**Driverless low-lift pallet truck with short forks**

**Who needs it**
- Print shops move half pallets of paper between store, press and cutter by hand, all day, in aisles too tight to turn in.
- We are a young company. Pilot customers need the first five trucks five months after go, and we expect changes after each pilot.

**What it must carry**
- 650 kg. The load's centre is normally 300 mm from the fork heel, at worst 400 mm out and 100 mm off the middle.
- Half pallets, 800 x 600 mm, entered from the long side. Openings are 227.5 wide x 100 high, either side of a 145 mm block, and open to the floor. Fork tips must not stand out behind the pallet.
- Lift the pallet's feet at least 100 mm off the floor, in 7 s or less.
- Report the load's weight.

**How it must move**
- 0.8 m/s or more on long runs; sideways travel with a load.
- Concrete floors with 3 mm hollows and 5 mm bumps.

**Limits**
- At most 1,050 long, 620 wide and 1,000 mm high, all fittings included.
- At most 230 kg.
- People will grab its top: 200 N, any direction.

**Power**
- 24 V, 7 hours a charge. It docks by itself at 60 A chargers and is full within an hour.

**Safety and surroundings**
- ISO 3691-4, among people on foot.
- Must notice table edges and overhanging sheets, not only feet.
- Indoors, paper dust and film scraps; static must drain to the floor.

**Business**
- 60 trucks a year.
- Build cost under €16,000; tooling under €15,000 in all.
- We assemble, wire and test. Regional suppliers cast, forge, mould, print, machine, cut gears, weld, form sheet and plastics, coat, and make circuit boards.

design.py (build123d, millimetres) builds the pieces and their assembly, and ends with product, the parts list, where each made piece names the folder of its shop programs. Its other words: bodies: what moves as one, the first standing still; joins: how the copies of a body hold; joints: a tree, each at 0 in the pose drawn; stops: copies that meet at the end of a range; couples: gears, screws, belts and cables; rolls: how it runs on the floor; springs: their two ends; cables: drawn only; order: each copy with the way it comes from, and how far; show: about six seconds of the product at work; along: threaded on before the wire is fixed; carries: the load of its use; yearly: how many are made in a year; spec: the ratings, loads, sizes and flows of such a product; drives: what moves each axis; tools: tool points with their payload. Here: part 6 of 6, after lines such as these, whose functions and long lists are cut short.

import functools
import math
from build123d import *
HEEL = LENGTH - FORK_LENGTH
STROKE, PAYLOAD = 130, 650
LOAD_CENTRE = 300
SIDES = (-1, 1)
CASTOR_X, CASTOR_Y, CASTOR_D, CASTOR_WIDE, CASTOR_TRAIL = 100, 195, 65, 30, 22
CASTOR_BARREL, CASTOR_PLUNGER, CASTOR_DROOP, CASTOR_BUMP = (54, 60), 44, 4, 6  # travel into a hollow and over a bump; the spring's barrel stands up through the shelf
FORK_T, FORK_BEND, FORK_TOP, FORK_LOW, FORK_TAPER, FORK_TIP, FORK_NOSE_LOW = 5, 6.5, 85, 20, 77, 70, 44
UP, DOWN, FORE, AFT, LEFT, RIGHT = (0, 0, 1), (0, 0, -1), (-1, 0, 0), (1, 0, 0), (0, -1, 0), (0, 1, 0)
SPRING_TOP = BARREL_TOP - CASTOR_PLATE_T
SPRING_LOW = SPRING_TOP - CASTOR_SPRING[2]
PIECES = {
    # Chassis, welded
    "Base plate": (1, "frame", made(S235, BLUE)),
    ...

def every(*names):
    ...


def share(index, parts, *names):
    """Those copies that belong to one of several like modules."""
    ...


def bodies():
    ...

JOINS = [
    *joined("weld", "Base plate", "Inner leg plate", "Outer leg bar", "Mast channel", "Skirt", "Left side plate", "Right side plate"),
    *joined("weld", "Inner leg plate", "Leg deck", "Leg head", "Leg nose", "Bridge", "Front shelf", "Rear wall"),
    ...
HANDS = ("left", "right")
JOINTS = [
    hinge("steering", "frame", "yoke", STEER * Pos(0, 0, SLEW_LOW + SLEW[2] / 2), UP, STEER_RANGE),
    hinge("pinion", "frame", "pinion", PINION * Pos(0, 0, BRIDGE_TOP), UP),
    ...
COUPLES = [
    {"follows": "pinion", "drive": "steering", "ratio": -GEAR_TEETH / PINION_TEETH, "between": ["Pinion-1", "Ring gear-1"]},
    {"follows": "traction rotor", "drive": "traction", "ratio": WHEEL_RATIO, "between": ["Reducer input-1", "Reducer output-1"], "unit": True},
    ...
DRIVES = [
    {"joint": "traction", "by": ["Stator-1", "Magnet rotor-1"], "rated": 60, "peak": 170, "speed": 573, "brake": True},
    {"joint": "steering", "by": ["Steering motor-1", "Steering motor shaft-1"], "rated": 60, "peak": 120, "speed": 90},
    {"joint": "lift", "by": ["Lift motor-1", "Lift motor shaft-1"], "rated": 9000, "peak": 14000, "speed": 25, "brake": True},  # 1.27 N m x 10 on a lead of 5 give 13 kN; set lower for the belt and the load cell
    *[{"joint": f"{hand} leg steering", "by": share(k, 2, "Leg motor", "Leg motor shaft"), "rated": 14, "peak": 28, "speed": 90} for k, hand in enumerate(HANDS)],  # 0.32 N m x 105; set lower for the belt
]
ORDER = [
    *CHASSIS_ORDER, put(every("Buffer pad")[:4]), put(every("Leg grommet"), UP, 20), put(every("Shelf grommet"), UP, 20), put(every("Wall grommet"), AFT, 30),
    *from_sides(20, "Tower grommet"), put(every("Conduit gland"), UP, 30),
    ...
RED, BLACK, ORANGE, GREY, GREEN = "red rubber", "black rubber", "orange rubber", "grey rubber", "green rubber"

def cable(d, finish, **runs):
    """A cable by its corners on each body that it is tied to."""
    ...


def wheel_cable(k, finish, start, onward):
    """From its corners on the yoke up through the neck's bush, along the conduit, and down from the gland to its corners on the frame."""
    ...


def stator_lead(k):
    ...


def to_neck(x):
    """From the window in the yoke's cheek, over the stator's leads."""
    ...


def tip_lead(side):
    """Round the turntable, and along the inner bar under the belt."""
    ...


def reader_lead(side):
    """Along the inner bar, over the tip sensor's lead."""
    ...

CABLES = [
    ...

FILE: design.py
    # Charging plate plus to contactor 2
    cable(8, RED, frame=[(120, 262, 54), (156, 262, 54), (156, 262, 146), (136, 262, 166), (136, 262, 208), (136, 162, 208), (80, 162, 208), (48, 162, 240), (48, 222, 240), (83, 222, 240)]),
    # Charging plate minus to the battery
    cable(8, BLACK, frame=[(120, 262, 42), (140, 262, 42), (166, 262, 68), (166, 262, 150), (134, 262, 182), (134, 188, 182), (134, 160, 210), (60, 86, 210), (60, -104, 210), (28, -136, 210), (28, -136, 502), (28, -156, 522), (28, -156, 564), (28, -80, 564), (60, -80, 532), (82, -80, 532)]),

    # Contactor 2 to the fused side of contactor 1
    cable(8, RED, frame=[(83, 222, 260), (42, 222, 260), (42, 130, 260), (42, 130, 368), (42, 202, 368), (42, 202, 326), (42, 178, 302), (42, 178, 260), (83, 178, 260)]),
    # Traction motor, phase U
    wheel_cable(0, ORANGE, stator_lead(0), [(160, -134, 424), (100, -134, 424), (54, -134, 470), (54, -160, 506), (79, -160, 506)]),
    # Traction motor, phase V
    wheel_cable(1, ORANGE, stator_lead(1), [(160, -134, 416), (96, -134, 416), (54, -134, 458), (54, -160, 498), (79, -160, 498)]),
    # Traction motor, phase W
    wheel_cable(2, ORANGE, stator_lead(2), [(160, -134, 408), (92, -134, 408), (54, -134, 446), (54, -160, 490), (79, -160, 490)]),
    # Traction motor, Hall sensors
    wheel_cable(3, GREEN, stator_lead(3), [(160, -132, 401), (92, -132, 401), (60, -132, 433), (60, -160, 482), (79, -160, 482)]),
    # Traction brake
    wheel_cable(4, GREY, [(191, 80, 141), (191, 80, 183), *to_neck(191)], [(160, -130, 385), (100, -130, 385), (60, -130, 425), (60, -160, 474), (79, -160, 474)]),
    # Traction encoder
    wheel_cable(5, GREEN, [(209, 96, 112), (209, 96, 143), (209, 80, 159), (209, 80, 183), *to_neck(209)],
                [(160, -134, 378), (98, -134, 378), (98, -134, 232), (62, -98, 232), (62, 130, 232), (62, 130, 266), (60, 158, 294), (60, 158, 352), (75, 158, 352)]),
    # Lift motor
    cable(9, ORANGE, frame=[(200, -124, 333), (200, -124, 288), (152, -124, 288), (122, -154, 288), (94, -154, 288), (70, -130, 288), (38, -130, 320), (38, -130, 462), (38, -200, 462), (79, -200, 462)]),
    # Steering motor
    cable(7, ORANGE, frame=[(200, 120, 466), (200, 120, 484), (150, 120, 534), (150, -66, 534), (150, -98, 566), (150, -148, 566), (58, -240, 566), (58, -240, 490), (89, -240, 490)]),
    # Left leg motor
    cable(6, ORANGE, frame=[(202, -172, 243), (202, -172, 280), (202, -128, 280), (102, -128, 280), (62, -128, 320), (62, -164, 356), (89, -164, 356)]),
    # Right leg motor
    cable(6, ORANGE, frame=[(202, 172, 243), (202, 172, 270), (160, 130, 270), (116, 130, 270), (88, 130, 242), (88, -128, 242), (88, -128, 282), (60, -128, 310), (60, -174, 356), (60, -206, 356), (89, -206, 356)]),
    # Contactor 1 to the branch fuses
    cable(6, RED, frame=[(83, 178, 240), (64, 178, 240), (40, 178, 216), (40, 142, 216), (58, 124, 216), (78, 124, 236), (96, 142, 236), (111, 142, 236)]),
    # 30 A fuse to the lift drive
    cable(5, RED, frame=[(111, 130, 240), (82, 130, 240), (82, -112, 240), (82, -138, 266), (48, -138, 300), (48, -138, 488), (48, -172, 522), (48, -200, 522), (79, -200, 522)]),
    # 20 A fuse to the steering drive
    cable(4, RED, frame=[(111, 130, 230), (90, 130, 230), (76, 116, 230), (76, 104, 242), (76, -116, 242), (76, -144, 270), (46, -144, 300), (46, -144, 488), (46, -182, 488), (70, -206, 488), (70, -240, 522), (89, -240, 522)]),
    # Minus on to the lift drive
    cable(6, BLACK, frame=[(79, -174, 534), (52, -174, 534), (52, -174, 480), (52, -238, 480), (52, -238, 512), (52, -214, 536), (79, -214, 536)]),
    # Minus on to the steering drive
    cable(4, BLACK, frame=[(79, -214, 528), (46, -214, 528), (46, -236, 550), (58, -248, 550), (76, -248, 532), (89, -248, 532)]),
    # Plus and minus on to the right leg drive
    cable(6, BLACK, frame=[(89, -240, 510), (62, -240, 510), (62, -206, 476), (44, -206, 458), (44, -206, 402), (89, -206, 402)]),
    # Plus and minus on to the left leg drive
    cable(6, BLACK, frame=[(89, -212, 392), (62, -212, 392), (62, -164, 392), (89, -164, 392)]),
    # Lift encoder
    cable(5, GREEN, frame=[(200, -154, 356), (200, -176, 356), (152, -176, 356), (152, -140, 392), (56, -140, 392), (56, -140, 462), (56, -178, 462), (56, -200, 484), (79, -200, 484)]),
    # Lift brake
    cable(4, GREY, frame=[(170, -30, 554), (150, -50, 554), (150, -78, 554), (150, -96, 572), (150, -164, 572), (84, -164, 572), (58, -164, 546), (58, -200, 510), (70, -200, 498), (79, -200, 498)]),
    # Release socket to the traction brake
    cable(4, GREY, frame=[(122, 245, 410), (122, 128, 410), (122, 128, 522), (154, 128, 522), (154, 110, 540), (154, -52, 540), (154, -78, 566), (142, -90, 566), (142, -146, 566), (120, -168, 566), (74, -168, 566), (54, -168, 546), (54, -168, 474), (79, -168, 474)]),
    # Control fuse to the key switch
    cable(4, RED, frame=[(111, 230, 352), (72, 230, 352), (72, 210, 372), (72, 210, 492), (122, 210, 492), (122, 229, 492)]),
    # Key switch to the converter
    cable(4, RED, frame=[(122, 229, 484), (122, 206, 484), (122, 206, 414), (122, 142, 414), (108, 128, 414), (48, 128, 354), (48, 128, 282), (72, 128, 258), (72, 112, 242), (72, -120, 242), (72, -148, 270), (54, -148, 288), (54, -148, 322), (54, -188, 362), (66, -200, 362), (66, -240, 402), (89, -240, 402)]),
    # Safety controller to the key switch: the feed of the coil of contactor 1, and the key's input
    cable(4, GREY, frame=[(75, 198, 384), (42, 198, 384), (42, 214, 412), (42, 214, 488), (117, 214, 488), (117, 229, 488)]),
    # Key switch to the coil of contactor 1
    cable(3, GREY, frame=[(127, 229, 488), (127, 214, 488), (127, 214, 416), (48, 214, 416), (48, 190, 392), (48, 190, 252), (83, 190, 252)]),
    # Pilot contact of the charging plate to the second control fuse
    cable(4, RED, frame=[(120, 266.5, 48), (146, 266.5, 48), (161, 266.5, 63), (161, 266.5, 150), (128, 266.5, 183), (128, 260, 230), (128, 260, 280), (90, 260, 318), (90, 238, 344), (111, 238, 344)]),
    # Second control fuse to the coil of contactor 2
    cable(3, RED, frame=[(111, 230, 344), (66, 230, 344), (66, 240, 248), (83, 240, 248)]),
    # Second control fuse to the safety controller: charger present
    cable(3, RED, frame=[(111, 240, 339), (56, 240, 339), (56, 204, 344), (75, 204, 344)]),
    # Second control fuse to the converter
    cable(4, RED, frame=[(111, 238, 352), (82, 238, 352), (82, 216, 330), (68, 216, 316), (68, 216, 268), (68, 142, 268), (68, 116, 242), (68, -124, 242), (68, -154, 272), (54, -154, 286), (54, -154, 320), (54, -202, 368), (66, -214, 368), (66, -240, 394), (89, -240, 394)]),
    # Battery minus to the converter
    cable(4, BLACK, frame=[(90, -89, 530), (90, -98, 530), (90, -110, 542), (108, -128, 542), (108, -128, 386), (56, -180, 386), (56, -240, 386), (89, -240, 386)]),
    # Control rail to the computer
    cable(4, BLACK, frame=[(89, -240, 372), (80, -240, 372), (52, -212, 372), (52, -158, 318), (52, -158, 284), (64, -158, 272), (64, -128, 242), (64, 128, 242), (34, 128, 272), (34, 128, 416), (34, 160, 448), (69, 160, 448)]),
    # Control rail to the safety controller
    cable(4, BLACK, frame=[(89, -240, 340), (58, -240, 340), (58, -162, 340), (58, -162, 272), (58, -132, 242), (58, 134, 242), (36, 134, 264), (36, 134, 328), (60, 158, 328), (75, 158, 328)]),
    # Control rail to the signal board
    cable(3, BLACK, frame=[(89, -240, 330), (66, -240, 330), (66, -180, 330), (76, -170, 330), (106, -170, 300), (106, -170, 282), (122, -170, 282)]),
    # Control rail to the drives
    cable(4, BLACK, frame=[(89, -248, 378), (70, -248, 378), (70, -202, 378), (40, -202, 408), (40, -202, 456), (40, -176, 482), (79, -176, 482)]),
    # Safe torque off to the drives
    cable(4, GREY, frame=[(75, 158, 336), (58, 158, 336), (28, 128, 336), (28, 128, 268), (54, 128, 242), (54, -148, 242), (54, -148, 284), (42, -148, 296), (42, -148, 416), (58, -148, 432), (58, -160, 444), (58, -160, 466), (79, -160, 466)]),
    # Wheel speed on to the traction drive
    cable(3, GREEN, frame=[(75, 158, 344), (60, 158, 344), (48, 158, 332), (48, 158, 270), (48, 130, 242), (48, -152, 242), (48, -152, 466), (64, -168, 466), (79, -168, 466)]),
    # Steering angle on to the steering drive
    cable(3, GREEN, frame=[(75, 166, 344), (58, 166, 344), (58, 166, 292), (58, 142, 268), (58, 142, 256), (44, 142, 242), (44, -154, 242), (44, -154, 478), (74, -154, 478), (74, -240, 478), (89, -240, 478)]),
    # CAN from the computer to the drives
    cable(3, GREEN, frame=[(69, 160, 458), (26, 160, 458), (26, 124, 422), (26, 124, 238), (46, 104, 238), (46, -160, 238), (46, -160, 426), (62, -160, 442), (62, -160, 460), (79, -160, 460)]),
    # Control rail, torque off and CAN on to the lift drive
    cable(4, GREY, frame=[(79, -176, 474), (48, -176, 474), (48, -214, 474), (79, -214, 474)]),
    # Control rail, torque off and CAN on to the steering drive
    cable(4, GREY, frame=[(79, -212, 506), (70, -212, 506), (58, -224, 506), (58, -248, 482), (74, -248, 466), (89, -248, 466)]),
    # Control rail, torque off and CAN on to the right leg drive
    cable(4, GREY, frame=[(89, -240, 460), (70, -240, 460), (70, -200, 420), (70, -200, 376), (89, -200, 376)]),
    # Control rail, torque off and CAN on to the left leg drive
    cable(4, GREY, frame=[(89, -206, 332), (70, -206, 332), (70, -172, 332), (89, -172, 332)]),
    # Coil of contactor 2, its return through the safety controller
    cable(3, GREY, frame=[(75, 204, 328), (60, 204, 328), (60, 216, 316), (60, 216, 272), (60, 228, 260), (72, 240, 260), (83, 240, 260)]),
    # Stop button
    cable(4, GREY, frame=[(130, 18, 570), (130, 28, 570), (142, 40, 570), (154, 40, 558), (154, 52, 546), (154, 110, 546), (154, 128, 528), (74, 128, 528), (74, 128, 384), (56, 146, 384), (56, 182, 384), (75, 182, 384)]),
    # Start button
    cable(4, GREY, frame=[(122, 229, 440), (122, 204, 440), (90, 204, 440), (56, 204, 406), (56, 204, 384), (75, 204, 384)]),
    # Scanner
    cable(5, GREY, frame=[(80, 39, 126), (80, 70, 126), (118, 70, 126), (118, 158, 214), (72, 158, 214), (72, 158, 256), (50, 158, 278), (50, 176, 296), (50, 176, 332), (75, 176, 332)]),
    # Lower lift limit
    cable(3, GREY, frame=[(166, 77.5, 330), (166, 92, 330), (154, 104, 330), (154, 128, 316), (58, 128, 316), (58, 158, 346), (58, 158, 376), (75, 158, 376)]),
    # Upper lift limit
    cable(3, GREY, frame=[(192, 77.5, 505), (192, 126, 504), (126, 126, 504), (126, 126, 418), (78, 126, 370), (60, 144, 370), (60, 158, 384), (75, 158, 384)]),
    # Ring encoder
    cable(4, GREEN, frame=[(246, 8, 275), (246, 8, 296), (212, 26, 296), (186, 26, 300), (186, 78, 300), (156, 108, 300), (156, 132, 324), (56, 132, 324), (56, 158, 360), (75, 158, 360)]),
    # Ring encoder of the left turntable, inside the leg
    cable(4, GREEN, frame=[*reader_lead(-1), (201.8, -125, 128), (92, -124, 238), (54, -86, 238), (54, 138, 238), (54, 138, 262), (54, 166, 290), (54, 166, 352), (75, 166, 352)]),
    # Ring encoder of the right turntable, inside the leg
    cable(4, GREEN, frame=[*reader_lead(1), (201.8, 125, 122), (98, 124, 226), (98, 132, 276), (52, 132, 322), (52, 166, 360), (75, 166, 360)]),
    # Safety controller to the computer
    cable(4, GREEN, frame=[(75, 192, 384), (50, 192, 384), (50, 210, 402), (50, 210, 424), (50, 186, 448), (69, 186, 448)]),
    # Battery data
    cable(3, GREEN, frame=[(90, 62, 536), (90, 62, 552), (90, 82, 552), (82, 90, 552), (82, 126, 552), (54, 126, 524), (54, 160, 524), (69, 160, 524)]),
    # Signal board to the computer
    cable(3, GREEN, frame=[(122, -182, 282), (104, -182, 282), (104, -132, 282), (104, -132, 258), (80, -132, 234), (80, 126, 234), (80, 126, 272), (80, 136, 282), (80, 136, 442), (54, 136, 468), (54, 160, 468), (69, 160, 468)]),
    # Left aerial
    cable(3, BLACK, frame=[(120, -130, 589), (120, -130, 570), (144, -130, 570), (144, -94, 570), (160, -78, 570), (160, -52, 544), (150, -42, 544), (150, 118, 544), (150, 132, 530), (66, 132, 530), (54, 132, 518), (54, 154, 518), (54, 170, 534), (69, 170, 534)]),
    # Right aerial
    cable(3, BLACK, frame=[(120, 130, 589), (120, 130, 534), (52, 130, 534), (52, 182, 534), (69, 182, 534)]),
    # Depth camera, through the right post
    cable(5, GREEN, frame=[(58, 0, 846), (64, 0, 852), (100, 0, 852), (100, 218, 852), (100, 245, 828), (100, 244, 538), (78, 244, 516), (46, 212, 516), (46, 186, 516), (69, 186, 516)]),
    # Front light bar, through the left post
    cable(3, GREY, frame=[(97, 48, 883), (108, 48, 883), (108, 22, 883), (100, -195, 870), (100, -245, 826), (100, -244, 554), (80, -244, 534), (80, -234, 524), (80, -234, 470), (70, -234, 460), (70, -196, 422), (70, -196, 336), (70, -169, 336), (100, -169, 306), (100, -169, 224), (122, -169, 224)]),
    # Rear light bar, through the left post
    cable(3, GREY, frame=[(123, -48, 883), (112, -48, 883), (112, -74, 883), (120, -195, 870), (120, -245, 826), (120, -244, 550), (102, -244, 550), (90, -232, 550), (90, -232, 474), (74, -232, 458), (74, -196, 422), (74, -196, 328), (74, -174, 328), (98, -182, 302), (98, -182, 224), (122, -182, 224)]),
    # Spot
    cable(3, GREY, frame=[(24, 0, 341), (24, 0, 252), (42, 0, 234), (42, -92, 234), (102, -152, 234), (102, -168, 218), (102, -195, 224), (122, -195, 224)]),
    # Sounder
    cable(4, GREY, frame=[(16, 0, 82), (38, 0, 82), (60, -50, 72), (60, -120, 72), (60, -120, 144), (118, -120, 144), (118, -177, 206), (102, -193, 206), (102, -211, 224), (122, -211, 224)]),
    # Left corner lamp
    cable(4, GREY, frame=[(57.5, -254, 94), (57.5, -254, 146), (120, -254, 146), (120, -194, 206), (102, -194, 224), (102, -224, 224), (122, -224, 224)]),
    # Right corner lamp
    cable(4, GREY, frame=[(57.5, 254, 94), (57.5, 254, 146), (130, 254, 146), (130, 254, 214), (130, 164, 214), (86, 120, 214), (86, 98, 236), (86, -114, 236), (98, -126, 236), (98, -138, 224), (98, -237, 224), (122, -237, 224)]),
    # Left fork tip sensor, inside the leg
    cable(3, GREY, frame=[*tip_lead(-1), (197.7, -125, 120), (110, -124, 208), (90, -124, 208), (90, 104, 208), (72, 104, 226), (72, 156, 278), (58, 170, 278), (58, 170, 340), (58, 182, 352), (58, 166, 368), (75, 166, 368)]),
    # Right fork tip sensor, inside the leg
    cable(3, GREY, frame=[*tip_lead(1), (197.7, 125, 114), (106, 124, 208), (106, 124, 262), (82, 124, 262), (82, 140, 278), (82, 140, 376), (56, 140, 376), (56, 166, 376), (75, 166, 376)]),
    # Load cell, with a loop for the lift
    cable(3, GREY, carriage=[(237, 0, 335.5), (237, 0, 310), (276, 0, 310), (276, 0, 358), (276, 128, 358), (276, 128, 200)], frame=[(276, 179, 263), (276, 179, 278), (210, 180, 278), (150, 120, 278), (150, 120, 202), (96, 120, 202), (96, -124, 202), (96, -142, 220), (96, -234, 220), (96, -234, 282), (122, -234, 282)]),
    # Rear camera, with a loop for the lift
    cable(4, GREEN, carriage=[(280, 0, 390), (262, 0, 390), (262, 16, 364), (282, 36, 364), (282, 128, 364), (282, 128, 200)], frame=[(282, 185, 263), (282, 185, 278), (200, 184, 278), (148, 132, 278), (78, 132, 278), (78, 132, 444), (50, 132, 472), (50, 160, 500), (69, 160, 500)]),
    # Pallet sensor, with a loop for the lift
    cable(3, GREY, carriage=[(305, 192, 130), (305, 210, 130), (298, 210, 200), (298, 210, 326), (288, 128, 326), (288, 128, 200)], frame=[(288, 191, 263), (288, 191, 278), (202, 192, 278), (146, 136, 278), (84, 136, 278), (84, 136, 454), (54, 136, 484), (54, 160, 484), (69, 160, 484)]),
]

SIDEWAYS = ("steering", "left leg steering", "right leg steering", "left castor", "right castor")
product = {
    "name": "Driverless pallet truck, 650 kg",
    "yearly": 60,
    "pieces": {name: entry if "bought" in entry else {"folder": name.lower().replace(" ", "_"), **entry} for name, (_, _, entry) in PIECES.items()},
    "bodies": bodies(),
    "joins": JOINS,
    "joints": JOINTS,
    "stops": [{"joint": "lift", "at": 0, "between": ["Fork shell-1", "Buffer pad-1"]}, {"joint": "lift", "at": STROKE, "between": ["Nut arm-1", "Buffer pad-5"]},
              *[{"joint": f"{hand} plunger", "at": end, "between": share(k, 2, "Castor plunger", "Castor plate")} for k, hand in enumerate(HANDS) for end in (-CASTOR_DROOP, CASTOR_BUMP)]],
    "springs": [{"copy": f"Castor spring-{k + 1}", "from": ["frame", [CASTOR_X, s * CASTOR_Y, SPRING_TOP]], "to": [f"{HANDS[k]} plunger", [CASTOR_X, s * CASTOR_Y, SPRING_LOW]]} for k, s in enumerate(SIDES)],
    "couples": COUPLES,
    "drives": DRIVES,
    "rolls": {"along": list(AFT), "driven_by": "traction",
              "wheels": [["traction", "Tyre-1"], *[[f"roller {k + 1}", f"Load roller-{k + 1}"] for k in range(4)], *[[f"{hand} castor wheel", f"Castor wheel-{k + 1}"] for k, hand in enumerate(HANDS)]]},
    "tools": [{"on": "Fork shell-1", "at": [HEEL + LOAD_CENTRE, 0, FORK_TOP], "payload_kg": PAYLOAD}],
    "carries": [{"on": every("Fork shell"), "newtons": round(9.81 * PAYLOAD)}],
    "cables": CABLES,
    "order": ORDER,
    "show": [{"move": {"traction": 200}, "seconds": 1.2}, {"move": {"lift": STROKE}, "seconds": 1.4}, {"move": {"traction": 0}, "seconds": 1.2},
             {"move": dict.fromkeys(SIDEWAYS, 90), "seconds": 1}, {"move": dict.fromkeys(SIDEWAYS, 0), "seconds": 0.8}, {"move": {"lift": 0}, "seconds": 1.2}],
    # The battery's 1280 Wh last 7 hours at 180 W.
    "spec": {"grams": 200000, "volts": 24, "run_hours": 7},
}
